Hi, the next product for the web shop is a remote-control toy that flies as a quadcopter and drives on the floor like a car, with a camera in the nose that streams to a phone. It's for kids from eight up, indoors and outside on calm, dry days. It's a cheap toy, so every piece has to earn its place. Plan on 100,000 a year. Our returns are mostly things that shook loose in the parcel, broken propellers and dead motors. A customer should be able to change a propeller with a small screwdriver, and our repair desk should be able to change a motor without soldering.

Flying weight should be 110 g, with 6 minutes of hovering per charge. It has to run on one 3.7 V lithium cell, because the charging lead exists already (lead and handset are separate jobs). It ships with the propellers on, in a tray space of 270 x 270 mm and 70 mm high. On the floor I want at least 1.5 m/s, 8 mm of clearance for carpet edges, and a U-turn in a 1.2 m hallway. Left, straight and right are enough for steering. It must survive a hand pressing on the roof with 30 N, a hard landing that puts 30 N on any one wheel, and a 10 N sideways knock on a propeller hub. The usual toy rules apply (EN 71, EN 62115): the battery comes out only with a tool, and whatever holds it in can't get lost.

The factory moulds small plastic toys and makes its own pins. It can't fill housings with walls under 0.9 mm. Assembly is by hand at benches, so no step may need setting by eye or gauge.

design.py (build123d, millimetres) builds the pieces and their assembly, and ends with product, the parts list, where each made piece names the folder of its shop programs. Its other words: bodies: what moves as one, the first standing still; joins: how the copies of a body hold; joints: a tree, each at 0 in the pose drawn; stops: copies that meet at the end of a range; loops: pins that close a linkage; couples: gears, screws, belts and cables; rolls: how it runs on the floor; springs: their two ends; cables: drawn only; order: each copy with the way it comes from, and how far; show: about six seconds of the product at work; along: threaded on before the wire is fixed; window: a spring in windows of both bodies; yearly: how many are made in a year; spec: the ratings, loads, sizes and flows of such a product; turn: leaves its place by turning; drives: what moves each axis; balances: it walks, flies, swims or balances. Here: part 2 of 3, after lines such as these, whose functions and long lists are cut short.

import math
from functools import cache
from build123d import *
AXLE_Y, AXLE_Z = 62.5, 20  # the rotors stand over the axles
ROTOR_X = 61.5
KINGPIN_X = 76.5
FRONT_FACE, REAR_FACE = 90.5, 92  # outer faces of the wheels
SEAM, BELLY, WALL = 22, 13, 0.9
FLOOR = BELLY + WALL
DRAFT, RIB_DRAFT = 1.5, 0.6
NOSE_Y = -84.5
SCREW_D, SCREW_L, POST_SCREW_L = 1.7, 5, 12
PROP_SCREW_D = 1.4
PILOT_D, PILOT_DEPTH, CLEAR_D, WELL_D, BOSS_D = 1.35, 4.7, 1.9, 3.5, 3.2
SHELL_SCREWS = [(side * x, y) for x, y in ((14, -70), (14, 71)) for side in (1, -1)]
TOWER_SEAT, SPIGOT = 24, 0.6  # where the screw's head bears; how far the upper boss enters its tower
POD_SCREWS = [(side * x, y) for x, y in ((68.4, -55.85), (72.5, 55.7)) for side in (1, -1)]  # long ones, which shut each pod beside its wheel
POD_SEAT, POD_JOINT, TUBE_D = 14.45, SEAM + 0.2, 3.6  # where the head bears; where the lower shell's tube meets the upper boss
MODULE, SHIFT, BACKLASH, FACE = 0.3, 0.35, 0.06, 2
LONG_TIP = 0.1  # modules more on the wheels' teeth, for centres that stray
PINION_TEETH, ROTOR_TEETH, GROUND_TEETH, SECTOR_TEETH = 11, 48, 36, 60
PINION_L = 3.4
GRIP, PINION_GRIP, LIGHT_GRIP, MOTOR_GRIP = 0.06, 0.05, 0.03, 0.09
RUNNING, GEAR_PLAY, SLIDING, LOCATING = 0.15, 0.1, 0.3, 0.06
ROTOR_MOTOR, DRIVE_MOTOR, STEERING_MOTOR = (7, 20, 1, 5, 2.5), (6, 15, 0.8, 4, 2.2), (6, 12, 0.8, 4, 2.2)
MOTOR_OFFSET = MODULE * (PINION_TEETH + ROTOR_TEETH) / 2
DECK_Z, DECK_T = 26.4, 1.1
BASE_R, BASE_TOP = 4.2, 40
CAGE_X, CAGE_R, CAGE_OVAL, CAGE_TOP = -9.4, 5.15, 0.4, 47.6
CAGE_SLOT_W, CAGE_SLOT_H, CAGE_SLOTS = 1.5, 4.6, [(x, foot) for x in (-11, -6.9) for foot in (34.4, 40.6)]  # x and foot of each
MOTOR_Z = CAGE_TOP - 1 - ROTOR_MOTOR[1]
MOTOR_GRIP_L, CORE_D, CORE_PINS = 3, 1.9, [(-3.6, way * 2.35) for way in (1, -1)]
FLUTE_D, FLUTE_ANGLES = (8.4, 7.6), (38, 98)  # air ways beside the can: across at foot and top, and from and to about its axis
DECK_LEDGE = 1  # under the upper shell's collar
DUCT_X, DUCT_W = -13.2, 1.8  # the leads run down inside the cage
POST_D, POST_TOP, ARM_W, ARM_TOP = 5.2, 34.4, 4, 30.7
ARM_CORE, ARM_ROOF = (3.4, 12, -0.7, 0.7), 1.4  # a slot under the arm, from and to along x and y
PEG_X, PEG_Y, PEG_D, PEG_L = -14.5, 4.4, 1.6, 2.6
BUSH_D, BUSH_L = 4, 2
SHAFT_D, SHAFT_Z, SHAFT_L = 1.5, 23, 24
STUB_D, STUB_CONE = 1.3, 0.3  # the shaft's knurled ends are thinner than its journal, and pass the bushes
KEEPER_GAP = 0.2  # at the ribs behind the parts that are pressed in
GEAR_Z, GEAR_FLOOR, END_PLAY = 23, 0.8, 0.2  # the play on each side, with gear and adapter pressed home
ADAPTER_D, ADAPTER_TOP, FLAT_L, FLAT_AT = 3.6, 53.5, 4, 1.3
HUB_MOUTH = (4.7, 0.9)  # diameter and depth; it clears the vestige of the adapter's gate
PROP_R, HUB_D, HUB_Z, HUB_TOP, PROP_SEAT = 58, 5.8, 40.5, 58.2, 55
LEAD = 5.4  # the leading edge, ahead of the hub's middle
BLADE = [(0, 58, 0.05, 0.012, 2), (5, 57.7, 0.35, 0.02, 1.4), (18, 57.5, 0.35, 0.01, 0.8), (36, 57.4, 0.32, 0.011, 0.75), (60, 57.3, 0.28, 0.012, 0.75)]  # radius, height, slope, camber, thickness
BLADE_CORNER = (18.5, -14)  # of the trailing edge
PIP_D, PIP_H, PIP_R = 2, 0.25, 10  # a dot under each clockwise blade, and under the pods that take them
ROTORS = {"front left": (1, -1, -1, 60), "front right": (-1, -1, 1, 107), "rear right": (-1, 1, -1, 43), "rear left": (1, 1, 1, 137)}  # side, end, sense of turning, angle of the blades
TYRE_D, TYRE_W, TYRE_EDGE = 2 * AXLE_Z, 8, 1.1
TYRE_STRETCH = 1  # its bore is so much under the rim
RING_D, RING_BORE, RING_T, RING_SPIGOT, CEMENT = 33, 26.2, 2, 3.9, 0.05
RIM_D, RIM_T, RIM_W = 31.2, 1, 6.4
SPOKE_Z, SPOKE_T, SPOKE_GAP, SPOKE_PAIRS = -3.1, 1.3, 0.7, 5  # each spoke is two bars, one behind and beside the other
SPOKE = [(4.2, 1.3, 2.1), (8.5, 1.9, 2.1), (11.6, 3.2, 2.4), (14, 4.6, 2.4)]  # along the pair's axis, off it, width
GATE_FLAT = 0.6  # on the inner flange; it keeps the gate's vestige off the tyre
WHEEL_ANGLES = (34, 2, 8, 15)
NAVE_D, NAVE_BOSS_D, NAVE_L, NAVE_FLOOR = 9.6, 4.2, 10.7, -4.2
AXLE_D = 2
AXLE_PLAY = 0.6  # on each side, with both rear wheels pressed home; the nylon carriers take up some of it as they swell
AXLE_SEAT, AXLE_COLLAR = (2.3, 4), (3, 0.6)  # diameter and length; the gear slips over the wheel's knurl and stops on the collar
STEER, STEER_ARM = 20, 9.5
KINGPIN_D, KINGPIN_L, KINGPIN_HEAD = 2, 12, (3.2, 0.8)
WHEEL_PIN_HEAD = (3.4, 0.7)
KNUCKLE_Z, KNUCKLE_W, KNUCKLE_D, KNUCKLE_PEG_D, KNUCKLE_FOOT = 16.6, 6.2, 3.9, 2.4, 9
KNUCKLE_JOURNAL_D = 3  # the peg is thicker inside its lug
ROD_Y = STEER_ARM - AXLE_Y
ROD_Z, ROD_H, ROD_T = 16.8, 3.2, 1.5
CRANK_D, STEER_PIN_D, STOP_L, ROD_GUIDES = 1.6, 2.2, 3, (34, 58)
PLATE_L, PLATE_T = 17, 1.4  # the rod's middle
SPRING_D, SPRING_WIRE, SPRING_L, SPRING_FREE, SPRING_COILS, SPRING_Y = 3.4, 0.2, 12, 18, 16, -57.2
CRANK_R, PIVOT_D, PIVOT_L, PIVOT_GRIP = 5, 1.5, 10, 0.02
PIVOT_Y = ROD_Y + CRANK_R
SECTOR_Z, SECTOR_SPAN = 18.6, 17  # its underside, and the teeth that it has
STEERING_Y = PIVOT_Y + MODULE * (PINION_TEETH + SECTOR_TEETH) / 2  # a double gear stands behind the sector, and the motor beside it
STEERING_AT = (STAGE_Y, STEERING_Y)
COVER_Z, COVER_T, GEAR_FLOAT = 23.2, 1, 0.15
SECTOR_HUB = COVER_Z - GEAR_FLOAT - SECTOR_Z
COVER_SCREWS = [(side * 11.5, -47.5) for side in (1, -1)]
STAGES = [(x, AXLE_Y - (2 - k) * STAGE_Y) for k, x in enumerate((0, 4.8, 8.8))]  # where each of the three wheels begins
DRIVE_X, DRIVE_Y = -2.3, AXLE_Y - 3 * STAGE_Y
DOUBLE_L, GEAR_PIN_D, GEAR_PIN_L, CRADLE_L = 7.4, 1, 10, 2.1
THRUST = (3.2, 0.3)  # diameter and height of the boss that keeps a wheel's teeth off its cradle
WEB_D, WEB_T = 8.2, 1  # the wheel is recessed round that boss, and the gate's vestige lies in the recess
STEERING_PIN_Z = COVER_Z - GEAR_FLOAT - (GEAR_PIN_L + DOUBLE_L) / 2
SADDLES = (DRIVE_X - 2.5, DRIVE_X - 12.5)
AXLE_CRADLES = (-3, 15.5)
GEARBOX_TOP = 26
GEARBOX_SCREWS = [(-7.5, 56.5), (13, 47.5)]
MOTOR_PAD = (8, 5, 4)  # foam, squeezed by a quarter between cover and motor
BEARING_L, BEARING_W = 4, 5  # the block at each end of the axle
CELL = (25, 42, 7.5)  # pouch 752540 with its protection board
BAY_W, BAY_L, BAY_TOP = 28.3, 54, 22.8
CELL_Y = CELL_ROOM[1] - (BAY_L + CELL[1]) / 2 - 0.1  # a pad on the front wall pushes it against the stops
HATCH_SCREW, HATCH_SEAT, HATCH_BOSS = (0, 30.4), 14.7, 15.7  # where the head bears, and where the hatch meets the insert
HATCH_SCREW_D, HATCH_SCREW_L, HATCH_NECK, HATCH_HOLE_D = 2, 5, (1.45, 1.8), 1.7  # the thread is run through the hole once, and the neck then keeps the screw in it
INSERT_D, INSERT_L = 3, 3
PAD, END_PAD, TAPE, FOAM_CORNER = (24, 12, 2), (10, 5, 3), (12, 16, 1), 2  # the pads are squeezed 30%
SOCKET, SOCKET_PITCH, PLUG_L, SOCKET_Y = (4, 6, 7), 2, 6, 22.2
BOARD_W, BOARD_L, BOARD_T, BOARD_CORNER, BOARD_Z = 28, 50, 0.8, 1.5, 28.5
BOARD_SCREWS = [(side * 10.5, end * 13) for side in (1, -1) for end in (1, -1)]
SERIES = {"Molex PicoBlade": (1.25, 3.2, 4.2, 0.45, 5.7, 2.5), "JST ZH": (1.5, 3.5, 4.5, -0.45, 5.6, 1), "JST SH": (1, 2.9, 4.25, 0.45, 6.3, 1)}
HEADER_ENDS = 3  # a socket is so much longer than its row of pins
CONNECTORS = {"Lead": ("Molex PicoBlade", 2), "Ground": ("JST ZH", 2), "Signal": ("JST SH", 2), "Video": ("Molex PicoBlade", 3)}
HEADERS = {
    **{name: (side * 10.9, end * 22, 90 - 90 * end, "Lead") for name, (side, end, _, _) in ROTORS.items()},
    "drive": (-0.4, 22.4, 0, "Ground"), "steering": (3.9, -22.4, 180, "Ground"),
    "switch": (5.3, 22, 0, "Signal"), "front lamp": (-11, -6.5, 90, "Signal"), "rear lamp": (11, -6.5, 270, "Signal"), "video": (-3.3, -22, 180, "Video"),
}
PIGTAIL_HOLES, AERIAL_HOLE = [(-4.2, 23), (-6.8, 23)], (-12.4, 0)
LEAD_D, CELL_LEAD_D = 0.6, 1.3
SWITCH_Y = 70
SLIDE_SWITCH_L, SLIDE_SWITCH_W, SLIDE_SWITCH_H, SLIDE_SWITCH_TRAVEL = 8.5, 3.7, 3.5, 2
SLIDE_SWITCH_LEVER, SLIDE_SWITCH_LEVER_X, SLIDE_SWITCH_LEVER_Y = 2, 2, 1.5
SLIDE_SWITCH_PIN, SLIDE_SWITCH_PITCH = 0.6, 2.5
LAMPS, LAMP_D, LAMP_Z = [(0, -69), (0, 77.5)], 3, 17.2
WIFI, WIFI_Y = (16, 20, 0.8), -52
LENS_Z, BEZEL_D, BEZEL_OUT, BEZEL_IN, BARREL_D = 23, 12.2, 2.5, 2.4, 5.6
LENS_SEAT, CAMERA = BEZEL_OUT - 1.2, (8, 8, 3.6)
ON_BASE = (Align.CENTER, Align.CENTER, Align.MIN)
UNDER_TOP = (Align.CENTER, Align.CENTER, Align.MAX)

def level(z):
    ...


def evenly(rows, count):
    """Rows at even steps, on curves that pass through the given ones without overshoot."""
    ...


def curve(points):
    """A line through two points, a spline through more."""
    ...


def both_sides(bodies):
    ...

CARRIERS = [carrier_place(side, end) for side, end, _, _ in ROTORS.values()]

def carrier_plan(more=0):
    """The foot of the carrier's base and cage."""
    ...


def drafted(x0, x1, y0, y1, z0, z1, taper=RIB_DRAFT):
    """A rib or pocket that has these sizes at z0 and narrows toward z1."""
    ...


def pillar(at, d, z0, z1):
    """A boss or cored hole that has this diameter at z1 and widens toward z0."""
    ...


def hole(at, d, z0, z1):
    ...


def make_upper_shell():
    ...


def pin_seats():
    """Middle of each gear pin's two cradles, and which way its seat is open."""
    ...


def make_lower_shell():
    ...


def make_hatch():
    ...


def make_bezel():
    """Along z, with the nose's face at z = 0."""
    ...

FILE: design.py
def motor_room():
    """The motor's seat, which narrows to a grip and has three pads at its mouth; two air ways, and the duct for its leads."""
    r, crest = ROTOR_MOTOR[0] / 2, (ROTOR_MOTOR[0] - MOTOR_GRIP) / 2
    with BuildPart() as pad:
        with BuildSketch(Plane.XZ.rotated((0, 0, -12))):
            Polygon((r + 0.2, DECK_Z + 0.5), (crest, DECK_Z + 1.1), (crest, DECK_Z + 2.3), (r + 0.2, DECK_Z + 3.3), align=None)
        revolve(revolution_arc=24)
    with BuildPart() as flute:
        with BuildSketch(Plane.XZ.rotated((0, 0, FLUTE_ANGLES[0]))):
            Polygon((r - 1, DECK_Z), (FLUTE_D[0] / 2, DECK_Z), (FLUTE_D[1] / 2, CAGE_TOP - 1 - MOTOR_GRIP_L), (r - 1, CAGE_TOP - 1 - MOTOR_GRIP_L), align=None)
        revolve(revolution_arc=FLUTE_ANGLES[1] - FLUTE_ANGLES[0])
    with BuildPart() as room:
        with BuildSketch(Plane.XZ.rotated((0, 0, 180))):
            with Locations((MOTOR_OFFSET, 0)):
                Polygon((0, DECK_Z), (r + 0.4, DECK_Z), (r + 0.14, DECK_Z + 0.4), (r - GRIP / 2, CAGE_TOP - 1 - MOTOR_GRIP_L), (r - GRIP / 2, CAGE_TOP - 1), (0, CAGE_TOP - 1), align=None)
        revolve(axis=Axis((-MOTOR_OFFSET, 0, 0), (0, 0, 1)))
        with Locations((-MOTOR_OFFSET, 0)):
            with PolarLocations(0, 3):
                add(pad.part, mode=Mode.SUBTRACT)
            add([flute.part, flute.part.mirror(Plane.XZ)])
        add(drafted(DUCT_X - 0.2, 1.2 - MOTOR_OFFSET, -DUCT_W / 2 - 0.2, DUCT_W / 2 + 0.2, DECK_Z, CAGE_TOP + 0.1))
    return room.part


def make_carrier():
    """About the rotor's shaft, at the height where it stands."""
    deck_top, post_x = DECK_Z + DECK_T, KINGPIN_X - ROTOR_X
    with BuildPart() as carrier:
        with BuildSketch(level(DECK_Z)):
            add(carrier_plan(DECK_LEDGE))
            with Locations((PEG_X, 0)):
                SlotCenterToCenter(2 * PEG_Y, BOSS_D, rotation=90)
            with Locations((post_x / 2, 0)):
                SlotCenterToCenter(post_x, POST_D)
        extrude(amount=DECK_T)
        with BuildSketch(level(deck_top)):
            add(carrier_plan())
        extrude(amount=BASE_TOP - deck_top, taper=1)
        with BuildSketch(level(deck_top)):
            with Locations((CAGE_X + CAGE_OVAL / 2, 0)):
                SlotCenterToCenter(CAGE_OVAL, 2 * CAGE_R - 0.2)
        extrude(amount=CAGE_TOP - deck_top, taper=1)
        fillet(carrier.edges().group_by(Axis.Z)[-1], 0.6)
        # the arm and post in which the kingpin is pressed, or through which the rear bearing's screw passes
        add(drafted(BASE_R - 1, post_x, -ARM_W / 2, ARM_W / 2, deck_top, ARM_TOP))
        with BuildSketch(level(deck_top)):
            with Locations((post_x, 0)):
                Circle(POST_D / 2)
        extrude(amount=POST_TOP - deck_top, taper=RIB_DRAFT)
        fillet(carrier.edges(Select.LAST).group_by(Axis.Z)[-1], 0.6)
        add([Pos(post_x, 0) * bore(KINGPIN_D - GRIP, POST_TOP, DECK_Z), drafted(*ARM_CORE, DECK_Z, ARM_TOP - ARM_ROOF), *(pillar(at, CORE_D, DECK_Z, BASE_TOP - 1.3) for at in CORE_PINS)], mode=Mode.SUBTRACT)
        # two lugs guard the leads on top of the cage
        with Locations(*((-MOTOR_OFFSET - 1, way * 2.2, CAGE_TOP) for way in (1, -1))):
            Box(3.4, 1.2, 1.3, align=ON_BASE)
        fillet(carrier.edges().group_by(Axis.Z)[-1].filter_by(Axis.Y), 0.9)
        add([hole((PEG_X, way * PEG_Y), PEG_D, DECK_Z, DECK_Z - PEG_L) for way in (1, -1)])
        chamfer(carrier.edges().group_by(Axis.Z)[0], 0.3)
        add(motor_room(), mode=Mode.SUBTRACT)
        with Locations(*((x, 0, foot) for x, foot in CAGE_SLOTS)):
            Box(CAGE_SLOT_W, 3 * CAGE_R, CAGE_SLOT_H, align=ON_BASE, mode=Mode.SUBTRACT)
        # seats for two bushes 1.5 x 4 x 2
        seat, relief = (BUSH_D - GRIP) / 2, 1.6
        with BuildSketch(Plane.XZ):
            Polygon((0, DECK_Z), (seat + 0.3, DECK_Z), (seat, DECK_Z + 0.3), (seat, DECK_Z + BUSH_L), (relief, DECK_Z + BUSH_L), (relief - 0.1, BASE_TOP - BUSH_L), (seat, BASE_TOP - BUSH_L), (seat, BASE_TOP - 0.3), (seat + 0.3, BASE_TOP), (0, BASE_TOP), align=None)
        revolve(mode=Mode.SUBTRACT)
    return carrier.part


def gear_outline(teeth, shift, span=None):
    """Involute teeth, one of them on +x; with a span, only so many about +x, as a sector."""
    pitch, pressure = MODULE * teeth / 2, math.radians(20)
    higher, deeper = (LONG_TIP, 0) if shift < 0 else (0, LONG_TIP)
    base, tip, root = pitch * math.cos(pressure), pitch + MODULE * (1 + shift + higher), pitch - MODULE * (1.25 - shift + deeper)

    def flank(r, k, way):
        roll = math.acos(min(base / r, 1))
        half = (math.pi / 2 + 2 * shift * math.tan(pressure) - BACKLASH / MODULE / 2) / teeth + math.tan(pressure) - pressure - math.tan(roll) + roll
        angle = 2 * math.pi * k / teeth + way * half
        return Vector(r * math.cos(angle), r * math.sin(angle))

    steps = range(teeth) if span is None else range(-(span // 2), span // 2 + 1)
    radii, edges = (root, (root + tip) / 2, tip), []
    for k in steps:
        edges += [Edge.make_three_point_arc(*(flank(r, k, -1) for r in radii)), Edge.make_line(flank(tip, k, -1), flank(tip, k, 1)), Edge.make_three_point_arc(*(flank(r, k, 1) for r in radii[::-1]))]
        edges.append(Edge.make_line(flank(root, k, 1), flank(root, k + 1, -1) if span is None or k < steps[-1] else (0, 0)))
    if span:
        edges.append(Edge.make_line((0, 0), flank(root, steps[0], -1)))
    return Face(Wire(edges))


def bore(d, z0, z1, lead=0.3):
    """A bore along z with a lead-in at z0."""
    way = math.copysign(1, z1 - z0)
    with BuildPart() as cutter:
        with BuildSketch(Plane.XZ):
            Polygon((0, z0), (d / 2 + lead / 2, z0), (d / 2, z0 + way * lead), (d / 2, z1), (0, z1), align=None)
        revolve()
    return cutter.part


def pinion(motor):
    with BuildPart() as gear:
        extrude(gear_outline(PINION_TEETH, SHIFT), PINION_L, dir=(0, 0, 1))
        add(bore(motor[2] - PINION_GRIP, 0, PINION_L), mode=Mode.SUBTRACT)
    return gear.part


def make_rotor_pinion():
    return pinion(ROTOR_MOTOR)


def make_ground_pinion():
    return pinion(DRIVE_MOTOR)


def make_rotor_gear():
    top, floor = DECK_Z - END_PLAY - GEAR_Z, SHAFT_Z - GEAR_Z
    with BuildPart() as gear:
        extrude(gear_outline(ROTOR_TEETH, -SHIFT), FACE, dir=(0, 0, 1))
        with Locations((0, 0, 1)):
            Cylinder(5.8, FACE, align=ON_BASE, mode=Mode.SUBTRACT)
        with Locations((0, 0, floor - GEAR_FLOOR)):
            Cylinder(1.6, top - floor + GEAR_FLOOR, align=ON_BASE)
        with PolarLocations(3.8, 5):
            Hole(1.2)
        add(bore(STUB_D - GRIP, top, floor), mode=Mode.SUBTRACT)
    return gear.part


def ground_wheel():
    """With a gap on +x."""
    return gear_outline(GROUND_TEETH, -SHIFT).rotate(Axis.Z, 180 / GROUND_TEETH)


def make_double_gear():
    with BuildPart() as gear:
        extrude(Pos(0, 0, THRUST[1]) * ground_wheel(), FACE - THRUST[1], dir=(0, 0, 1))
        Cylinder(WEB_D / 2, FACE - WEB_T, align=ON_BASE, mode=Mode.SUBTRACT)
        Cylinder(THRUST[0] / 2, FACE, align=ON_BASE)
        extrude(Pos(0, 0, FACE) * gear_outline(PINION_TEETH, SHIFT), DOUBLE_L - FACE, dir=(0, 0, 1))
        add(bore(GEAR_PIN_D + GEAR_PLAY, DOUBLE_L, 0), mode=Mode.SUBTRACT)
    return gear.part


def make_axle_gear():
    with BuildPart() as gear:
        extrude(ground_wheel(), FACE, dir=(0, 0, 1))
        Cylinder(AXLE_SEAT[0] / 2 + 1, AXLE_SEAT[1], align=ON_BASE)
        add(bore(AXLE_SEAT[0] - GRIP, AXLE_SEAT[1], 0), mode=Mode.SUBTRACT)
    return gear.part


def make_sector():
    with BuildPart() as sector:
        with BuildSketch():
            add(gear_outline(SECTOR_TEETH, -SHIFT, SECTOR_SPAN))
            Circle(2.4)
            with Locations((-CRANK_R / 2, 0)):
                SlotCenterToCenter(CRANK_R, 3)
        extrude(amount=FACE, dir=(0, 0, 1))
        Cylinder(1.8, SECTOR_HUB, align=ON_BASE)
        add(bore(PIVOT_D + GEAR_PLAY, 0, SECTOR_HUB), mode=Mode.SUBTRACT)
        add(hole((-CRANK_R, 0), CRANK_D, 0, ROD_Z - PLATE_T / 2 - 0.2 - SECTOR_Z))
        chamfer(sector.edges().group_by(Axis.Z)[0], 0.2)
    return sector.part


def pin(d, length, head_d=0, head_h=0):
    """A steel pin from z = 0 down, with chamfered ends or a head on top."""
    with BuildPart() as steel:
        Cylinder(d / 2, length, align=UNDER_TOP)
        chamfer(steel.edges().group_by(Axis.Z)[0] if head_d else steel.edges().filter_by(GeomType.CIRCLE), 0.2)
        if head_d:
            Cylinder(head_d / 2, head_h, align=ON_BASE)
            fillet(steel.edges().group_by(Axis.Z)[-1], head_h * 0.6)
    return steel.part


def stepped(profile):
    """A steel shaft from its outline (r, z), which runs from the axis round to the axis."""
    with BuildPart() as steel:
        with BuildSketch(Plane.XZ):
            Polygon(*profile, align=None)
        revolve()
    return steel.part


# Axle and wheel pins end on the floors of the wheels' bores, which sets their end play
AXLE_L = 2 * (REAR_FACE + NAVE_FLOOR)
WHEEL_PIN_X = KINGPIN_X - KNUCKLE_W / 2 - END_PLAY
WHEEL_PIN_L = FRONT_FACE + NAVE_FLOOR - WHEEL_PIN_X
JOURNAL = (DECK_Z - 0.1 - SHAFT_Z - SHAFT_L, BASE_TOP + 0.1 - SHAFT_Z - SHAFT_L)  # of the rotor shaft, from its top
GEAR_SEAT = STAGES[2][0] - AXLE_L / 2  # of the rear axle, from its left end


def rotor_shaft_outline(journal_d):
    r, stub, (low, high) = journal_d / 2, STUB_D / 2, JOURNAL
    return [(0, -SHAFT_L), (stub - 0.15, -SHAFT_L), (stub, 0.2 - SHAFT_L), (stub, low - STUB_CONE), (r, low), (r, high), (stub, high + STUB_CONE), (stub, -0.2), (stub - 0.15, 0), (0, 0)]


def rear_axle_outline():
    r, seat, collar, shoulder = AXLE_D / 2, AXLE_SEAT[0] / 2, AXLE_COLLAR[0] / 2, GEAR_SEAT + AXLE_SEAT[1]
    return [(0, -AXLE_L), (r - 0.2, -AXLE_L), (r, 0.2 - AXLE_L), (r, GEAR_SEAT - 0.3), (seat, GEAR_SEAT), (seat, shoulder), (collar, shoulder), (collar, shoulder + AXLE_COLLAR[1]), (r, shoulder + AXLE_COLLAR[1]), (r, -0.2), (r - 0.2, 0), (0, 0)]


def make_rotor_shaft():  # knurled on both stubs, hardened, and ground on the journal alone
    return stepped(rotor_shaft_outline(SHAFT_D))


def make_rear_axle():  # knurled under the gear and the wheels
    return stepped(rear_axle_outline())


def make_wheel_pin():  # knurled under the wheel
    return pin(AXLE_D, WHEEL_PIN_L, *WHEEL_PIN_HEAD)


def make_kingpin():  # knurled under its head; the knuckle turns on its tip
    return pin(KINGPIN_D, KINGPIN_L, *KINGPIN_HEAD)


def adapter_body(play):
    """The adapter's outside, with the flat that drives the propeller."""
    with BuildPart() as stem:
        with BuildSketch(level(BASE_TOP + END_PLAY)):
            Circle(ADAPTER_D / 2 + play)
        extrude(amount=ADAPTER_TOP - BASE_TOP - END_PLAY, taper=RIB_DRAFT)
        with Locations((0, FLAT_AT + play + 1, ADAPTER_TOP)):
            Box(ADAPTER_D, 2, FLAT_L - 4 * play, align=UNDER_TOP, mode=Mode.SUBTRACT)
    return stem.part


def make_adapter():
    with BuildPart() as adapter:
        add(adapter_body(0))
        add(bore(STUB_D - GRIP, BASE_TOP + END_PLAY, SHAFT_Z + SHAFT_L), mode=Mode.SUBTRACT)
        add(hole((0, 0), 0.8 * PROP_SCREW_D, ADAPTER_TOP, PROP_SEAT - SCREW_L - 0.7), mode=Mode.SUBTRACT)
    return adapter.part


def blade_sheet(top, bottom=None, wide=17):
    """The blade's twisted, cambered sheet between two shares of its thickness; without the second, down past the hub's foot."""
    wires = []
    for r, z, slope, camber, thick in evenly(BLADE, 31):
        line = [Vector(r, v, z + slope * v - camber * v * v) for v in (-wide, 0, wide)]
        upper = [point - (0, 0, top * thick) for point in line]
        lower = [point - (0, 0, bottom * thick) for point in line] if bottom else [Vector(r, v, HUB_Z - 10) for v in (-wide, wide)]
        wires.append(Wire([curve(upper), curve([upper[-1], lower[-1]]), curve(lower[::-1]), curve([lower[0], upper[0]])]))
    return Solid.make_loft(wires)


def make_propeller_a():
    """Turns anticlockwise, seen from above."""
    with BuildPart() as blade:
        with BuildSketch(level(HUB_Z)):
            with BuildLine():
                front = Polyline((0.6, -2.2), (0.6, 2.6), (4.5, LEAD), (PROP_R - 6, LEAD))
                tip = Spline(front @ 1, (PROP_R, 0.8), (PROP_R - 4, -4), tangents=((1, 0), (-1, -0.28)))
                back = Line(tip @ 1, BLADE_CORNER)
                Spline(back @ 1, (11, -8.2), (4.5, -4.4), front @ 0)
            make_face()
            fillet(vertices().sort_by(Axis.Y)[0], 2)
        extrude(amount=25, dir=(0, 0, 1))
        add(blade_sheet(0, 1), mode=Mode.INTERSECT)
    with BuildPart() as propeller:
        add(pillar((0, 0), HUB_D - 0.3, HUB_TOP, HUB_Z))
        fillet(propeller.edges().group_by(Axis.Z)[-1], 0.5)
        with PolarLocations(0, 2):
            add(blade.part)
        add(adapter_body(0.05), mode=Mode.SUBTRACT)
        add(hole((0, 0), HUB_MOUTH[0], HUB_Z, HUB_Z + HUB_MOUTH[1]), mode=Mode.SUBTRACT)
        add([hole((0, 0), 3.1, PROP_SEAT, HUB_TOP + 2), hole((0, 0), PROP_SCREW_D + 0.2, ADAPTER_TOP, PROP_SEAT)], mode=Mode.SUBTRACT)
    return propeller.part


def make_propeller_b():
    """Turns clockwise; its flat stays on +y."""
    pip = hole((PIP_R, 0), PIP_D, HUB_Z, HUB_TOP + 2) & blade_sheet(0.5, 1 + PIP_H)
    with BuildPart() as propeller:
        add(mirror(make_propeller_a(), Plane.YZ, mode=Mode.PRIVATE))
        with PolarLocations(0, 2):
            add(pip.mirror(Plane.YZ))
    return propeller.part


def spoke_bars(side):
    """The outlines of the front bars (side 1), or of the rear bars that run beside them (side -1)."""
    with BuildSketch() as pair:
        for way in (1, -1):
            with BuildLine():
                edges = [Spline(*((x, way * (y + out * w / 2)) for x, y, w in SPOKE)) for out in (0, side)]
                Line(edges[0] @ 0, edges[1] @ 0)
                Line(edges[0] @ 1, edges[1] @ 1)
            make_face()
    with BuildSketch() as bars:
        with PolarLocations(0, SPOKE_PAIRS):
            add(pair.sketch)
    return bars.sketch


def make_wheel():
    inner, lip_r, rear = RIM_D / 2 - RIM_T, RING_BORE / 2, SPOKE_Z - SPOKE_T - SPOKE_GAP
    back, nave_r, boss_r = rear - SPOKE_T, NAVE_D / 2, NAVE_BOSS_D / 2
    with BuildPart() as wheel:
        with BuildSketch(level(SPOKE_Z)):
            add(spoke_bars(1))
            Circle(inner - 0.2, mode=Mode.INTERSECT)
        extrude(amount=SPOKE_T, dir=(0, 0, -1))
        with BuildSketch(level(rear)):
            add(spoke_bars(-1))
        extrude(amount=SPOKE_T, dir=(0, 0, -1))
        with BuildSketch(level(rear)):
            add(spoke_bars(-1))
            Circle(lip_r - 0.3, mode=Mode.SUBTRACT)
        extrude(amount=SPOKE_GAP + 0.5, dir=(0, 0, 1))
        with BuildSketch(Plane.XZ):
            Polygon((lip_r + 0.06, -RING_T), (inner - 0.2, -RING_T), (inner, -RING_T - 0.45), (inner, -RING_SPIGOT), (RIM_D / 2, -RING_SPIGOT), (RIM_D / 2, RIM_T - RIM_W), (RING_D / 2, RIM_T - RIM_W), (RING_D / 2, -RIM_W), (inner + 0.04, -RIM_W), (inner - 0.02, -RING_SPIGOT - 0.9), (lip_r, SPOKE_Z - SPOKE_T - 0.1), align=None)
            Polygon((0, SPOKE_Z + 0.3), (nave_r - 0.3, SPOKE_Z + 0.3), (nave_r, SPOKE_Z + 0.05), (nave_r, back), (nave_r - 0.9, back), (nave_r - 1, NAVE_FLOOR), (boss_r + 0.1, NAVE_FLOOR), (boss_r, -NAVE_L), (0, -NAVE_L), align=None)
        revolve()
        with Locations((RING_D / 2, 0, -RIM_W)):
            Box(2 * GATE_FLAT, RING_D, RIM_T, align=ON_BASE, mode=Mode.SUBTRACT)
        add(bore(AXLE_D - LIGHT_GRIP, -NAVE_L, NAVE_FLOOR), mode=Mode.SUBTRACT)
        with Locations((0, 0, -NAVE_L)):
            Cone(AXLE_D / 2 + 0.03, (AXLE_D - LIGHT_GRIP) / 2, 3, align=ON_BASE, mode=Mode.SUBTRACT)
        Hole(0.5)
        with Locations((0, 0, SPOKE_Z + 0.3)):
            with PolarLocations(3.2, SPOKE_PAIRS, 36):
                Hole(0.55, 0.4)
    return wheel.part


def make_rim_ring():
    """Cemented onto the wheel's lip; its flange keeps the tyre on."""
    seat, foot = RIM_D / 2 - RIM_T + CEMENT, CEMENT - RING_SPIGOT
    with BuildPart() as ring:
        with BuildSketch(Plane.XZ):
            Polygon((RING_D / 2, 0), (RING_D / 2 - 0.5, 0), (RING_BORE / 2, 0.5 - RING_T), (RING_BORE / 2, -RING_T), (seat, -RING_T), (seat, foot), (RIM_D / 2 - 0.2, foot), (RIM_D / 2, foot + 0.3), (RIM_D / 2, -RING_T), (RING_D / 2, -RING_T), align=None)
        revolve()
    return ring.part


def make_tyre():
    with BuildPart() as tyre:
        Cylinder(TYRE_D / 2, TYRE_W, align=UNDER_TOP)
        fillet(tyre.edges().filter_by(GeomType.CIRCLE), TYRE_EDGE)
        Hole((RIM_D - TYRE_STRETCH) / 2)
        Hole(RING_D / 2, RING_T)
        with Locations((0, 0, RIM_T - RIM_W)):
            Cylinder(RING_D / 2, TYRE_W, align=UNDER_TOP, mode=Mode.SUBTRACT)
    return tyre.part


def make_knuckle():
    """About the kingpin, at the height where it stands; the same piece serves both sides."""
    top, arm_z = DECK_Z - SLIDING, ROD_Z + ROD_H / 2 + 0.2
    with BuildPart() as knuckle:
        add(hole((0, 0), KNUCKLE_D, KNUCKLE_Z, top))
        add(hole((0, 0), KNUCKLE_PEG_D, KNUCKLE_Z, KNUCKLE_FOOT))
        chamfer(knuckle.edges().group_by(Axis.Z)[0], 0.4)
        add(hole((0, 0), KNUCKLE_JOURNAL_D, KNUCKLE_Z, BELLY + 0.3))
        with Locations((0, 0, BELLY + 0.3)):
            Cone(KNUCKLE_PEG_D / 2, KNUCKLE_JOURNAL_D / 2, 0.4, align=UNDER_TOP)
        with Locations((0, 0, AXLE_Z)):
            Cylinder(KNUCKLE_D / 2 + 0.15, KNUCKLE_W, rotation=(0, 90, 0))
        with BuildSketch(level(arm_z)):
            with Locations((0, STEER_ARM / 2)):
                SlotCenterToCenter(STEER_ARM, 3.6, rotation=90)
        extrude(amount=2.4)
        add(hole((0, STEER_ARM), STEER_PIN_D, arm_z, ROD_Z - ROD_H / 2 + 0.4))
        with Locations((0, 0, AXLE_Z)):
            Cylinder(AXLE_D / 2 + RUNNING / 2, KNUCKLE_W, rotation=(0, 90, 0), mode=Mode.SUBTRACT)
        add(bore(KINGPIN_D + RUNNING, top, POST_TOP - KINGPIN_L - 0.4), mode=Mode.SUBTRACT)
    return knuckle.part

def make_axle_bearing():
    """About the post's screw, at the height where it stands."""
    nose = REAR_FACE - NAVE_L - AXLE_PLAY - KINGPIN_X
    with BuildPart() as bearing:
        with Locations((0, 0, KNUCKLE_Z)):
            Box(BEARING_L, BEARING_W, DECK_Z - KNUCKLE_Z, align=ON_BASE)
        chamfer(bearing.edges().group_by(Axis.Z)[0].filter_by(Axis.X), 0.5)
        with BuildSketch(Plane.YZ):
            with Locations((0, AXLE_Z)):
                Circle(NAVE_BOSS_D / 2)
        extrude(amount=nose)
        with Locations((0, 0, AXLE_Z)):
            Cylinder(AXLE_D / 2 + RUNNING / 2, 4 * nose, rotation=(0, 90, 0), mode=Mode.SUBTRACT)
        add(bore(PILOT_D, DECK_Z, POST_TOP - POST_SCREW_L - 0.6), mode=Mode.SUBTRACT)
    return bearing.part


def make_tie_rod():
    """About the middle of its bar."""
    swing = STEER_ARM * (1 - math.cos(math.radians(STEER)))
    window = SPRING_Y - ROD_Y
    with BuildPart() as rod:
        with BuildSketch():
            Rectangle(2 * KINGPIN_X, ROD_T)
            Rectangle(PLATE_L - 2, ROD_T, mode=Mode.SUBTRACT)
            with Locations((KINGPIN_X, -swing / 2), (-KINGPIN_X, -swing / 2)):
                SlotCenterToCenter(swing + 0.2, STEER_PIN_D + 2.2, rotation=90)
                SlotCenterToCenter(swing + 0.2, STEER_PIN_D + 0.2, rotation=90, mode=Mode.SUBTRACT)
        extrude(amount=ROD_H / 2, both=True)
        with BuildSketch():
            with Locations((0, 2.8)):
                RectangleRounded(PLATE_L, 2.8 - window + SPRING_D / 2 + 1.3, 0.6, align=(Align.CENTER, Align.MAX))
            with Locations((0, window)):
                Rectangle(SPRING_L, SPRING_D + 0.3, mode=Mode.SUBTRACT)
            with Locations((0, 2)):  # a fork for the sector's pin
                SlotCenterToCenter(4.2, CRANK_D + 0.2, rotation=90, mode=Mode.SUBTRACT)
        extrude(amount=PLATE_T / 2, both=True)
    return rod.part


def make_centring_spring():
    with BuildPart() as spring:
        Cylinder(SPRING_D / 2, SPRING_L, align=ON_BASE)
        Hole(SPRING_D / 2 - SPRING_WIRE)
    return spring.part


def make_steering_cover():
    top, motor_d, sleeve, pin_top = COVER_Z + COVER_T, STEERING_MOTOR[0], 6.5, STEERING_PIN_Z + GEAR_PIN_L + 0.1
    with BuildPart() as cover:
        with BuildSketch(level(COVER_Z)):
            with Locations((0, WIFI_Y)):
                RectangleRounded(SPRING_L + 3, TAPE[1] + 1, 1)
            with Locations((0, COVER_SCREWS[0][1])):
                SlotCenterToCenter(2 * COVER_SCREWS[0][0], 4.4)
            Polygon((-2.2, PIVOT_Y), (STEERING_AT[0] + 3.5, PIVOT_Y), (STEERING_AT[0] + 3.5, STEERING_Y + 2), (-2.2, STEERING_Y + 2), align=None)
            with Locations(STEERING_AT):
                Circle(motor_d / 2 + 1.2)
        extrude(amount=COVER_T)
        add([pillar(STEERING_AT, motor_d + 2.1, top, top + sleeve), pillar((0, STEERING_Y), BOSS_D, top, pin_top + WALL)])
        with Locations((*STEERING_AT, top + sleeve)):
            Hole((motor_d - GRIP) / 2, sleeve)
            Cone((motor_d - GRIP) / 2, motor_d / 2 + 0.08, sleeve - MOTOR_GRIP_L, align=UNDER_TOP, mode=Mode.SUBTRACT)
        # two seats for the spring's ends hold the tie rod down, and a rib between them keeps the spring in
        add([drafted(way * SPRING_L / 2, way * (SPRING_L / 2 + 1.2), SPRING_Y - 2.8, SPRING_Y + 2.8, COVER_Z, ROD_Z + (PLATE_T + SLIDING) / 2) for way in (1, -1)])
        add(drafted(-SPRING_L / 2 - 0.2, SPRING_L / 2 + 0.2, SPRING_Y - 0.5, SPRING_Y + 0.5, COVER_Z, ROD_Z + SPRING_D / 2 + 0.2))
        add([
            hole(STEERING_AT, 4.9, COVER_Z, top),
            Pos(0, PIVOT_Y) * bore(PIVOT_D + GEAR_PLAY, COVER_Z, top),
            Pos(0, STEERING_Y) * bore(GEAR_PIN_D + LOCATING, COVER_Z, pin_top, 0.5),
            *(hole(at, CLEAR_D, COVER_Z, top) for at in COVER_SCREWS),
        ], mode=Mode.SUBTRACT)
    return cover.part


def make_gearbox_cover():
    left, right, saddle, keeper_x = SADDLES[1] - 1.4, AXLE_CRADLES[1] + 1.4, DRIVE_MOTOR[0] / 2 + 1.1, SLIDE_SWITCH_L / 2 - 0.1
    (near_x, near_y), (far_x, far_y), pilot_d = *GEARBOX_SCREWS, BOSS_D + GEAR_PLAY
    with BuildPart() as cover:
        with BuildSketch(level(GEARBOX_TOP)):
            Polygon((left, DRIVE_Y - saddle - 0.4), (DRIVE_X, DRIVE_Y - saddle - 0.4), (far_x + 2, far_y - 2), (right, AXLE_Y), (right, AXLE_Y + 2.5), (-keeper_x - 1.2, AXLE_Y + 2.5), (near_x - 2, near_y), (near_x, DRIVE_Y + saddle + 0.4), (left, DRIVE_Y + saddle + 0.4), align=None)
            fillet(vertices(), 1)
            with Locations(*((way * keeper_x, SWITCH_Y + 1.3) for way in (1, -1))):
                Rectangle(2.4, SWITCH_Y - AXLE_Y + 1.3, align=(Align.CENTER, Align.MAX))
            with Locations(*GEARBOX_SCREWS):
                Circle(pilot_d / 2 + WALL)
                Circle(CLEAR_D / 2, mode=Mode.SUBTRACT)
        extrude(amount=COVER_T)
        # a pilot fits over each screw's boss
        add([hole(at, pilot_d + 2 * WALL, GEARBOX_TOP, GEARBOX_TOP - 1.2) - Pos(*at) * bore(pilot_d, GEARBOX_TOP - 1.2, GEARBOX_TOP) for at in GEARBOX_SCREWS])
        # fingers shut the cradles of the pins and the axle and keep the switch in its pocket; two saddles hold the motor
        add([drafted(x + way * 0.3 - 0.55, x + way * 0.3 + 0.55, y - 1.2, y + 1.2, GEARBOX_TOP, AXLE_Z + GEAR_PIN_D / 2) for x, y, way in pin_seats()])
        add([drafted(x - 0.55, x + 0.55, AXLE_Y - 2, AXLE_Y + 2, GEARBOX_TOP, AXLE_Z + AXLE_D / 2 + GEAR_PLAY) for x in AXLE_CRADLES])
        add(both_sides([drafted(keeper_x - 0.65, keeper_x + 0.65, SWITCH_Y - 1, SWITCH_Y + 1, GEARBOX_TOP, FLOOR + SLIDE_SWITCH_H + KEEPER_GAP)]))
        add([drafted(x - 0.55, x + 0.55, DRIVE_Y - saddle, DRIVE_Y + saddle, GEARBOX_TOP, AXLE_Z + 0.2) for x in SADDLES])
        with Locations((DRIVE_X - DRIVE_MOTOR[1] / 2, DRIVE_Y, AXLE_Z - 0.03)):
            Cylinder(DRIVE_MOTOR[0] / 2, DRIVE_MOTOR[1], rotation=(0, 90, 0), mode=Mode.SUBTRACT)
    return cover.part


def foam(size):
    with BuildPart() as sheet:
        with BuildSketch():
            RectangleRounded(*size[:2], FOAM_CORNER)
        extrude(amount=size[2])
    return sheet.part


def make_cell_pad():
    return foam(PAD)


def make_end_pad():
    return foam(END_PAD)


def make_motor_pad():
    return foam(MOTOR_PAD)


def make_foam_tape():
    return foam(TAPE)


def make_flight_board():
    with BuildPart() as board:
        with BuildSketch():
            RectangleRounded(BOARD_W, BOARD_L, BOARD_CORNER)
            with Locations(*BOARD_SCREWS):
                Circle(CLEAR_D / 2, mode=Mode.SUBTRACT)
        extrude(amount=BOARD_T)
    return board.part


# Bought parts


def motor_can(motor):
    """The front face lies on z = 0, the shaft points to +z."""
    d, length, shaft, _, nose = motor
    with BuildPart() as can:
        Cylinder(d / 2, length, align=UNDER_TOP)
        fillet(can.edges().group_by(Axis.Z)[-1], 0.4)
        Cylinder(nose / 2, 0.5, align=ON_BASE)
        with Locations((0, 0, -length)):
            Cylinder(d / 2 - 0.5, 0.8, mode=Mode.SUBTRACT)
        add(hole((0, 0), shaft + 0.06, 0.5, 2 - length), mode=Mode.SUBTRACT)
    return can.part


def motor_shaft(motor):
    _, length, d, out, _ = motor
    with BuildPart() as shaft:
        with Locations((0, 0, out)):
            Cylinder(d / 2, out + length - 3, align=UNDER_TOP)
        chamfer(shaft.edges().group_by(Axis.Z)[-1], 0.1)
    return shaft.part


def dowel(d, length):
    with BuildPart() as steel:
        Cylinder(d / 2, length, align=ON_BASE)
        chamfer(steel.edges().filter_by(GeomType.CIRCLE), 0.1)
    return steel.part


def make_bush():
    with BuildPart() as bush:
        Cylinder(BUSH_D / 2, BUSH_L, align=ON_BASE)
        chamfer(bush.edges().filter_by(GeomType.CIRCLE), 0.15)
        Hole(SHAFT_D / 2 + 0.02)
    return bush.part


def screw(d, length):
    """Pan head with a cross recess; it bears on z = 0."""
    with BuildPart() as tapping:
        with BuildSketch(Plane.XZ):
            Polygon((0, -length), (0.15, -length), (d / 2, 0.8 * d - length), (d / 2, 0), (0.95 * d, 0), (0.95 * d, 0.48 * d), (0.66 * d, 0.83 * d), (0, 0.83 * d), align=None)
        revolve()
        with Locations((0, 0, 0.83 * d)):
            with PolarLocations(0, 2, angular_range=180):
                Box(d, d / 4, 0.8 * d, mode=Mode.SUBTRACT)
    return tapping.part


def make_hatch_screw():
    """Pan head with a cross recess, and a neck under it; it bears on z = 0."""
    r, neck_r, neck_l = HATCH_SCREW_D / 2, HATCH_NECK[0] / 2, HATCH_NECK[1]
    with BuildPart() as captive:
        with BuildSketch(Plane.XZ):
            Polygon((0, -HATCH_SCREW_L), (r - 0.25, -HATCH_SCREW_L), (r, 0.25 - HATCH_SCREW_L), (r, -neck_l), (neck_r, -neck_l), (neck_r, 0), (2 * r, 0), (2 * r, 0.7), (1.2 * r, 1.6), (0, 1.6), align=None)
        revolve()
        with Locations((0, 0, 1.6)):
            with PolarLocations(0, 2, angular_range=180):
                Box(2 * r, r / 2, 1.6, mode=Mode.SUBTRACT)
    return captive.part


def make_insert():
    with BuildPart() as insert:
        Cylinder(INSERT_D / 2, INSERT_L, align=UNDER_TOP)
        Hole(HATCH_SCREW_D / 2)
    return insert.part


def make_cell():
    with BuildPart() as cell:
        Box(*CELL, align=ON_BASE)
        fillet(cell.edges().filter_by(Axis.Y), 2)
    return cell.part


def plug_nose(across_x, across_y, length, tight=0):
    """From z = 0 up; one cut corner keys the plug."""
    x, y = (across_x + tight) / 2, (across_y + tight) / 2
    with BuildPart() as nose:
        with BuildSketch():
            Polygon((-x, -y), (x, -y), (x, y - 0.8), (x - 0.8, y), (-x, y), align=None)
        extrude(amount=length)
    return nose.part


def make_cell_socket():
    with BuildPart() as socket:
        Box(*SOCKET, align=ON_BASE)
        add(plug_nose(SOCKET[0] - 1.4, SOCKET[1] - 1.4, 4), mode=Mode.SUBTRACT)
    return socket.part


def make_cell_plug():
    with BuildPart() as plug:
        Box(*SOCKET[:2], PLUG_L, align=UNDER_TOP)
        add(plug_nose(SOCKET[0] - 1.4, SOCKET[1] - 1.4, 4, GRIP))
    return plug.part


def lead_socket(kind):
    """It stands on z = 0, with its row of pins along x."""
    series, pins = CONNECTORS[kind]
    pitch, width, height, offset, _, _ = SERIES[series]
    length = HEADER_ENDS + pitch * (pins - 1)
    with BuildPart() as socket:
        with Locations((0, offset, 0)):
            Box(length, width, height, align=ON_BASE)
        with Locations((0, offset, height - 3)):
            add(plug_nose(length - 1, width - 1, 3), mode=Mode.SUBTRACT)
    return socket.part


def lead_plug(kind):
    """As it sits in its socket."""
    series, pins = CONNECTORS[kind]
    pitch, width, height, offset, mated, _ = SERIES[series]
    length = HEADER_ENDS + pitch * (pins - 1)
    with BuildPart() as plug:
        with Locations((0, offset, height)):
            Box(length, width, mated - height, align=ON_BASE)
        with Locations((0, offset, height - 3)):
            add(plug_nose(length - 1, width - 1, 3, GRIP))
    return plug.part


def make_slide_switch_body():
    """Its pins point down from z = 0."""
    with BuildPart() as switch:
        Box(SLIDE_SWITCH_L - 0.4, SLIDE_SWITCH_W - 0.4, SLIDE_SWITCH_H, align=ON_BASE)
        with Locations((0, 0, SLIDE_SWITCH_H)):
            Box(SLIDE_SWITCH_L, SLIDE_SWITCH_W, SLIDE_SWITCH_H - 0.8, align=UNDER_TOP)
            Box(SLIDE_SWITCH_LEVER_X + SLIDE_SWITCH_TRAVEL + 0.2, SLIDE_SWITCH_LEVER_Y + 0.2, 2, mode=Mode.SUBTRACT)
        with GridLocations(SLIDE_SWITCH_PITCH, 0, 3, 1):
            Box(SLIDE_SWITCH_PIN, 0.4, 3.2, align=UNDER_TOP)
    return switch.part


def make_slide_switch_lever():
    with BuildPart() as lever:
        with Locations((-SLIDE_SWITCH_TRAVEL / 2, 0, SLIDE_SWITCH_H - 0.95)):
            Box(SLIDE_SWITCH_LEVER_X, SLIDE_SWITCH_LEVER_Y, SLIDE_SWITCH_LEVER + 0.95, align=ON_BASE)
    return lever.part


def make_lamp():
    with BuildPart() as lamp:
        with Locations((0, 0, 1)):
            Cylinder(LAMP_D / 2, 4.16, align=ON_BASE)
        fillet(lamp.edges().group_by(Axis.Z)[-1], 1.45)
        Cylinder(1.9, 1, align=ON_BASE)
        with GridLocations(2.5, 0, 2, 1):
            Box(0.5, 0.5, 4, align=UNDER_TOP)
    return lamp.part


def make_camera():
    """Along z, with the nose's face at z = 0."""
    with BuildPart() as camera:
        with Locations((0, 0, -BEZEL_IN + 0.1)):
            Cylinder(BARREL_D / 2, BEZEL_IN + BEZEL_OUT - 0.7, align=ON_BASE)
            Box(*CAMERA, align=UNDER_TOP)
        add(Pos(0, 0, LENS_SEAT) * make_lens(), mode=Mode.SUBTRACT)
    return camera.part


def make_lens():
    with BuildPart() as lens:
        with BuildSketch(Plane.XZ):
            with BuildLine():
                front = RadiusArc((0, 1.3), (2, 0.6), 3.2)
                Polyline(front @ 1, (2, 0.3), (2.4, 0.3), (2.4, 0), (0, 0), front @ 0)
            make_face()
        revolve()
    return lens.part


def make_wifi_board():
    with BuildPart() as board:
        Box(*WIFI, align=ON_BASE)
        with Locations((0, 0, WIFI[2])):
            Box(8, 8, 1, align=ON_BASE)  # video and radio chip
            with Locations((0, 1.5 - WIFI[1] / 2)):
                Box(11, 3, 1.2, align=ON_BASE)  # flat cable's socket
            with Locations((-5, WIFI[1] / 2 - 2)):
                Box(5.5, 4, 3, align=ON_BASE)  # three-pin socket
    return board.part


# Places


def across(x, y, way=1):
    """On an axis at the axles' height; the piece's z points along +x or -x."""
    return Location(Plane((x, y, AXLE_Z), x_dir=(0, 1, 0), z_dir=(way, 0, 0)))


FLIP = Rot(180, 0, 0)
SIDES = (1, -1)  # left, right
MOTORS = [place * Pos(-MOTOR_OFFSET, 0, MOTOR_Z) * FLIP for place in CARRIERS]
BLADES = [Location((side * ROTOR_X, end * AXLE_Y, 0), (0, 0, angle)) for side, end, _, angle in ROTORS.values()]
WHEELS = [across(side * face, y, side) * Rot(0, 0, angle) for side, face, y, angle in zip(SIDES * 2, (FRONT_FACE, FRONT_FACE, REAR_FACE, REAR_FACE), (-AXLE_Y, -AXLE_Y, AXLE_Y, AXLE_Y), WHEEL_ANGLES)]
SWITCH = Pos(0, SWITCH_Y, FLOOR + SLIDE_SWITCH_H) * FLIP
STEERING = Pos(*STEERING_AT, COVER_Z + COVER_T) * FLIP
DRIVE = across(DRIVE_X, DRIVE_Y)
NOSE = Location((0, NOSE_Y, LENS_Z), (90, 0, 0))
ON_SHAFT = Pos(0, 0, 0.7)  # a pinion clears its motor's nose
BOARD_TOP, WIFI_Z, CELL_Z = BOARD_Z + BOARD_T, COVER_Z + COVER_T + TAPE[2], BAY_TOP - CELL[2]
CONNECTOR = Location(((PLUG_L - SOCKET[2]) / 2, SOCKET_Y, FLOOR + SOCKET[0] / 2), (0, 90, 0))
ON_BOARD = {name: Location((x, y, BOARD_TOP), (0, 0, angle)) for name, (x, y, angle, _) in HEADERS.items()}
SOCKETS = {kind: [ON_BOARD[name] for name in HEADERS if HEADERS[name][3] == kind] for kind in CONNECTORS}

if __name__ == "__main__":
    carrier, bush, shaft, gear, adapter = make_carrier(), make_bush(), make_rotor_shaft(), make_rotor_gear(), make_adapter()
    can, spindle, rotor_pinion, ground_pinion = motor_can(ROTOR_MOTOR), motor_shaft(ROTOR_MOTOR), make_rotor_pinion(), make_ground_pinion()
    propeller_a, propeller_b, wheel, ring, tyre = make_propeller_a(), make_propeller_b(), make_wheel(), make_rim_ring(), make_tyre()
    knuckle, kingpin, wheel_pin, bearing = make_knuckle(), make_kingpin(), make_wheel_pin(), make_axle_bearing()
    double_gear, gear_pin, lamp = make_double_gear(), dowel(GEAR_PIN_D, GEAR_PIN_L), make_lamp()
    short_screw, post_screw, propeller_screw = screw(SCREW_D, SCREW_L), screw(SCREW_D, POST_SCREW_L), screw(PROP_SCREW_D, SCREW_L)
    socket, plug = {kind: lead_socket(kind) for kind in CONNECTORS}, {kind: lead_plug(kind) for kind in CONNECTORS}
    assembly = Compound(children=[
        Pos() * make_lower_shell(),  # Lower shell-1
        Pos() * make_upper_shell(),  # Upper shell-1
        Pos() * make_hatch(),  # Hatch-1
        NOSE * make_bezel(),  # Bezel-1
        *[place * carrier for place in CARRIERS],  # Carrier
        *[place * Pos(0, 0, z) * bush for place in CARRIERS for z in (DECK_Z, BASE_TOP - BUSH_L)],  # Bush
        *[place * can for place in MOTORS],  # Rotor motor
        *[place * spindle for place in MOTORS],  # Rotor motor shaft
        *[place * ON_SHAFT * rotor_pinion for place in MOTORS],  # Rotor pinion
        *[place * Location((0, 0, GEAR_Z), (0, 0, 180 / ROTOR_TEETH)) * gear for place in CARRIERS],  # Rotor gear
        *[place * Pos(0, 0, SHAFT_Z + SHAFT_L) * shaft for place in CARRIERS],  # Rotor shaft
        *[place * adapter for place in BLADES],  # Adapter
        *[place * propeller_a for place in BLADES[1::2]],  # Propeller A
        *[place * propeller_b for place in BLADES[::2]],  # Propeller B
        *[place * Pos(0, 0, PROP_SEAT) * propeller_screw for place in BLADES],  # Propeller screw
        *[place * wheel for place in WHEELS],  # Wheel
        *[place * ring for place in WHEELS],  # Rim ring
        *[place * tyre for place in WHEELS],  # Tyre
        *[Pos(side * KINGPIN_X, -AXLE_Y) * knuckle for side in SIDES],  # Knuckle
        *[Pos(side * KINGPIN_X, -AXLE_Y, POST_TOP) * kingpin for side in SIDES],  # Kingpin
        *[across(side * WHEEL_PIN_X, -AXLE_Y, -side) * wheel_pin for side in SIDES],  # Wheel pin
        Pos(0, ROD_Y, ROD_Z) * make_tie_rod(),  # Tie rod-1
        Location((-SPRING_L / 2, SPRING_Y, ROD_Z), (0, 90, 0)) * make_centring_spring(),  # Centring spring-1
        Location((0, PIVOT_Y, SECTOR_Z), (0, 0, 90)) * make_sector(),  # Sector-1
        Pos(0, PIVOT_Y, COVER_Z + COVER_T - PIVOT_L) * dowel(PIVOT_D, PIVOT_L),  # Pivot pin-1
        Pos() * make_steering_cover(),  # Steering cover-1
        STEERING * motor_can(STEERING_MOTOR),  # Steering motor-1
        STEERING * motor_shaft(STEERING_MOTOR),  # Steering motor shaft-1
        STEERING * ON_SHAFT * Rot(0, 0, 180) * ground_pinion,  # Ground pinion-1
        DRIVE * motor_can(DRIVE_MOTOR),  # Drive motor-1
        DRIVE * motor_shaft(DRIVE_MOTOR),  # Drive motor shaft-1
        DRIVE * ON_SHAFT * Pos(0, 0, 0.8) * ground_pinion,  # Ground pinion-2
        *[across(x, y) * double_gear for x, y in STAGES[:2]],  # Double gear
        *[across(x + (DOUBLE_L - GEAR_PIN_L) / 2, y) * gear_pin for x, y in STAGES[:2]],  # Gear pin
        Location((0, STEERING_Y, COVER_Z - GEAR_FLOAT), (0, 0, 90)) * FLIP * double_gear,  # Double gear-3
        Pos(0, STEERING_Y, STEERING_PIN_Z) * gear_pin,  # Gear pin-3
        across(*STAGES[2]) * make_axle_gear(),  # Axle gear-1
        across(AXLE_L / 2, AXLE_Y) * make_rear_axle(),  # Rear axle-1
        *[Location((side * KINGPIN_X, AXLE_Y, 0), (0, 0, 90 - 90 * side)) * bearing for side in SIDES],  # Axle bearing
        *[Pos(side * KINGPIN_X, AXLE_Y, POST_TOP) * post_screw for side in SIDES],  # Post screw
        Pos() * make_gearbox_cover(),  # Gearbox cover-1
        Pos(sum(SADDLES) / 2, DRIVE_Y, GEARBOX_TOP - MOTOR_PAD[2]) * make_motor_pad(),  # Motor pad-1
        Pos(0, 0, BOARD_Z) * make_flight_board(),  # Flight board-1
        *[place * socket["Lead"] for place in SOCKETS["Lead"]],  # Lead socket
        *[place * plug["Lead"] for place in SOCKETS["Lead"]],  # Lead plug
        *[place * socket["Ground"] for place in SOCKETS["Ground"]],  # Ground socket
        *[place * plug["Ground"] for place in SOCKETS["Ground"]],  # Ground plug
        *[place * socket["Signal"] for place in SOCKETS["Signal"]],  # Signal socket
        *[place * plug["Signal"] for place in SOCKETS["Signal"]],  # Signal plug
        *[place * socket["Video"] for place in SOCKETS["Video"]],  # Video socket
        *[place * plug["Video"] for place in SOCKETS["Video"]],  # Video plug
        CONNECTOR * make_cell_socket(),  # Cell socket-1
        CONNECTOR * make_cell_plug(),  # Cell plug-1
        Pos(0, CELL_Y, CELL_Z) * make_cell(),  # Cell-1
        Pos(0, CELL_Y, FLOOR) * make_cell_pad(),  # Cell pad-1
        Location((0, -BAY_L / 2, CELL_Z + CELL[2] / 2), (-90, 0, 0)) * make_end_pad(),  # End pad-1
        SWITCH * make_slide_switch_body(),  # Switch-1
        SWITCH * make_slide_switch_lever(),  # Switch lever-1
        *[Pos(*at, LAMP_Z + 1) * FLIP * lamp for at in LAMPS],  # Lamp
        NOSE * make_camera(),  # Camera-1
        NOSE * Pos(0, 0, LENS_SEAT) * make_lens(),  # Lens-1
        Pos(0, WIFI_Y, COVER_Z + COVER_T) * make_foam_tape(),  # Foam tape-1
        Pos(0, WIFI_Y, WIFI_Z) * make_wifi_board(),  # Video board-1
        *[Pos(*at, TOWER_SEAT) * FLIP * short_screw for at in SHELL_SCREWS],  # Screw
        *[Pos(*at, BOARD_TOP) * short_screw for at in BOARD_SCREWS],  # Screw
        *[Pos(*at, COVER_Z + COVER_T) * short_screw for at in COVER_SCREWS],  # Screw
        *[Pos(*at, GEARBOX_TOP + COVER_T) * short_screw for at in GEARBOX_SCREWS],  # Screw
        *[Pos(*at, POD_SEAT) * FLIP * post_screw for at in POD_SCREWS],  # Post screw
        Pos(*HATCH_SCREW, HATCH_BOSS) * FLIP * make_insert(),  # Insert-1
        Pos(*HATCH_SCREW, HATCH_SEAT) * FLIP * make_hatch_screw(),  # Hatch screw-1
    ])


def lead(finish, *corners, d=LEAD_D):
    """A wire along straight runs, with a bend of a little over three diameters' radius at each corner."""
    corners = [Vector(corner) for corner in corners]
    ways = [(b - a).normalized() for a, b in zip(corners, corners[1:])]
    through = [(corners[0], ways[0])]
    for corner, a, b in zip(corners[1:], ways, ways[1:]):
        reach = 3.2 * d * math.tan(math.radians(a.get_angle(b)) / 2)
        through += [(corner - a * reach, a), (corner + b * reach, b)]
    through.append((corners[-1], ways[-1]))
    return {"d": d, "finish": finish + " pvc", "through": [["frame", [round(v, 2) for v in at], [round(v, 3) for v in way]] for at, way in through]}


def to_plug(name, k, rise=0):
    """Over the board, and down into a plug."""
    series, pins = CONNECTORS[HEADERS[name][3]]
    pitch, *_, mated, _ = SERIES[series]
    x, y, top = (ON_BOARD[name] * Pos((k - (pins - 1) / 2) * pitch, 0, mated)).position
    return (x, y, top + 2.2 + rise), (x, y, top)


def rotor_lead(name, k):
    """Plus (k = 0) is red on a clockwise motor, and white on an anticlockwise one."""
    side, end, sense, _ = ROTORS[name]
    y, motor_x, duct_x = end * (AXLE_Y + 0.8 * k - 0.4), side * (ROTOR_X - MOTOR_OFFSET + 0.3), side * (ROTOR_X + DUCT_X + 0.42)
    over, low = CAGE_TOP + 0.7, SEAM + 2
    return lead((("white", "black"), ("red", "blue"))[sense < 0][k], (motor_x, y, CAGE_TOP - 1.4), (motor_x, y, over), (duct_x, y, over), (duct_x, y, low), (side * (24 - k), y, low), (side * (21.5 - k), end * 46, low + 2 + k), (side * 13, end * 29, 36.4 + 0.8 * k), *to_plug(name, k, 0.8 * k))


def ground_leads(k):
    way, colour = 2 * k - 1, ("red", "black")[k]
    back, top = DRIVE_X - DRIVE_MOTOR[1], COVER_Z + COVER_T + STEERING_MOTOR[1]
    lamp_top, switch_top = LAMP_Z + 5, FLOOR + SLIDE_SWITCH_H + 3.2
    return [
        lead(colour, (back + 0.4, DRIVE_Y + way, AXLE_Z), (back - 2, DRIVE_Y + way, AXLE_Z), (back - 2, DRIVE_Y + way, 27), (-8 + way, 36 + way, 37.2), *to_plug("drive", k)),
        lead(colour, (STEERING_AT[0] - way, STEERING_Y, top - 0.4), (STEERING_AT[0] - way, STEERING_Y, top + 2), *to_plug("steering", k)),
        lead("red", (SLIDE_SWITCH_PITCH * k, SWITCH_Y, switch_top), (SLIDE_SWITCH_PITCH * k, SWITCH_Y, 32), *to_plug("switch", k)),
        lead(colour, (1.25 * way, LAMPS[1][1], lamp_top), (1.25 * way, LAMPS[1][1], 29), (1.25 * way, SWITCH_Y, 34.5), (8 + 0.4 * way, 21, 39.5), *to_plug("rear lamp", 1 - k, 0.8 * k)),
        lead(colour, (1.25 * way, LAMPS[0][1], lamp_top), (1.25 * way, LAMPS[0][1], 24.3 + 0.8 * k), (k - 8, LAMPS[0][1], 24.3 + 0.8 * k), (k - 8, -60, 32), (k - 8, -21, 39.5), *to_plug("front lamp", 1 - k, 0.8 * k)),
    ]


def cell_leads(k):
    """The cell's lead to its plug, and the pigtail from the socket to the board; each is folded back over the connector."""
    colour, y, z, end = ("red", "black")[k], SOCKET_Y + (k - 0.5) * SOCKET_PITCH, FLOOR + SOCKET[0] / 2, (SOCKET[2] + PLUG_L) / 2
    fold, over, lane, hole_x = end + 4.3, z + 8.4, SOCKET_Y - 3 + 1.4 * k, PIGTAIL_HOLES[k][0]
    return [
        lead(colour, (-end, y, z), (-fold, y, z), (-fold, lane, over), (3 * k, lane, over), (3 * k, CELL_Y + CELL[1] / 2, BAY_TOP - 3), d=CELL_LEAD_D),
        lead(colour, (end, y, z), (fold, y, z), (fold, lane + 2.8, over), (hole_x, lane + 2.8, over), (*PIGTAIL_HOLES[k], BOARD_Z), d=CELL_LEAD_D),
    ]


def copies(name, *numbers):
    return [f"{name}-{n}" for n in numbers]


def made(folder, material, finish, **more):
    return {"folder": folder, "material": material, "finish": finish, **more}


def motor_pieces(name, motor, rpm, grams, winding=""):
    sold_as = f"coreless motor {motor[0]} x {motor[1]}, knurled shaft {motor[2]}, 3.7 V, {rpm} rpm{winding}"
    return {name: {"bought": sold_as, "material": "steel, nickel plated", "finish": "nickel", "grams": grams[0]}, name + " shaft": {"bought": sold_as, "material": "stainless steel", "finish": "steel", "grams": grams[1]}}


def connector(kind):
    series, pins = CONNECTORS[kind]
    pitch, *_, amperes = SERIES[series]
    return {
        kind + " socket": {"bought": f"board socket {series}, {pins} pins at {pitch} pitch, upright, keyed, {amperes} A", "material": "PA6", "finish": WHITE, "grams": 0.03 * pins},
        kind + " plug": {"bought": f"cable plug {series}, {pins} pins at {pitch} pitch, keyed, {amperes} A", "material": "PA6", "finish": WHITE, "grams": 0.02 * pins},
    }


def hinge(name, on, at, axis, **more):
    return {"name": name, "type": "hinge", "on": on, "moves": name, "at": list(at), "axis": list(axis), **more}


def put(what, way, travel):
    return {"put": what, "from": list(way), "travel": travel}


X, MINUS_X, UP, DOWN = (1, 0, 0), (-1, 0, 0), (0, 0, 1), (0, 0, -1)
BLACK, WHITE = "#1c1c1f plastic", "white plastic"
CORNERS = list(enumerate(ROTORS, 1))
PROPELLERS = ["Propeller B-1", "Propeller A-1", "Propeller B-2", "Propeller A-2"]
FRONT = [(1, "left", 1), (2, "right", -1)]
PLUGS = [(f"{kind} plug-{n}", f"{kind} socket-{n}") for kind, places in SOCKETS.items() for n, _ in enumerate(places, 1)]
ROTOR_RATIO, STAGE_RATIO, SECTOR_RATIO = ROTOR_TEETH / PINION_TEETH, GROUND_TEETH / PINION_TEETH, SECTOR_TEETH / PINION_TEETH
VIDEO_PITCH = SERIES[CONNECTORS["Video"][0]][0]
SWITCH_UNIT, CAMERA_UNIT = "slide switch SPDT, 8.5 x 3.7, 2 mm travel, lever 2, 0.5 A", "camera module 0.3 MP, 3.3 V, with lens"


def wheel_pieces(n):
    return [f"Wheel-{n}", f"Rim ring-{n}", f"Tyre-{n}"]


def spin(turns):
    return {name + " rotor": 360 * turns for name in ROTORS}


product = {
    "name": "Wheeled toy quadcopter",
    "yearly": 100000,
    "pieces": {
        "Lower shell": made("lower_shell", "ABS", BLACK),
        "Upper shell": made("upper_shell", "ABS", BLACK),
        "Hatch": made("hatch", "ABS", BLACK),
        "Bezel": made("bezel", "ABS", BLACK),
        "Carrier": made("carrier", "PA6", BLACK),
        "Rotor pinion": made("rotor_pinion", "PA6", WHITE),
        "Rotor gear": made("rotor_gear", "acetal (POM)", WHITE),
        "Rotor shaft": made("rotor_shaft", "stainless steel 420", "steel"),
        "Adapter": made("adapter", "acetal (POM)", WHITE),
        "Propeller A": made("propeller_a", "PP", "#2b2b2e plastic"),
        "Propeller B": made("propeller_b", "PP", "#2b2b2e plastic"),
        "Wheel": made("wheel", "ABS", BLACK),
        "Rim ring": made("rim_ring", "ABS", "#45b0ee plastic"),
        "Tyre": made("tyre", "foam", "black foam"),
        "Knuckle": made("knuckle", "acetal (POM)", BLACK),
        "Kingpin": made("kingpin", "stainless steel 304", "steel"),
        "Wheel pin": made("wheel_pin", "stainless steel 304", "steel"),
        "Tie rod": made("tie_rod", "acetal (POM)", WHITE),
        "Centring spring": made("centring_spring", "spring steel", "steel"),
        "Sector": made("sector", "acetal (POM)", WHITE),
        "Steering cover": made("steering_cover", "ABS", BLACK),
        "Ground pinion": made("ground_pinion", "PA6", WHITE),
        "Double gear": made("double_gear", "acetal (POM)", WHITE),
        "Axle gear": made("axle_gear", "PA6", WHITE),
        "Rear axle": made("rear_axle", "stainless steel 304", "steel"),
        "Axle bearing": made("axle_bearing", "acetal (POM)", BLACK),
        "Gearbox cover": made("gearbox_cover", "ABS", BLACK),
        "Flight board": made("flight_board", "FR4", "green"),
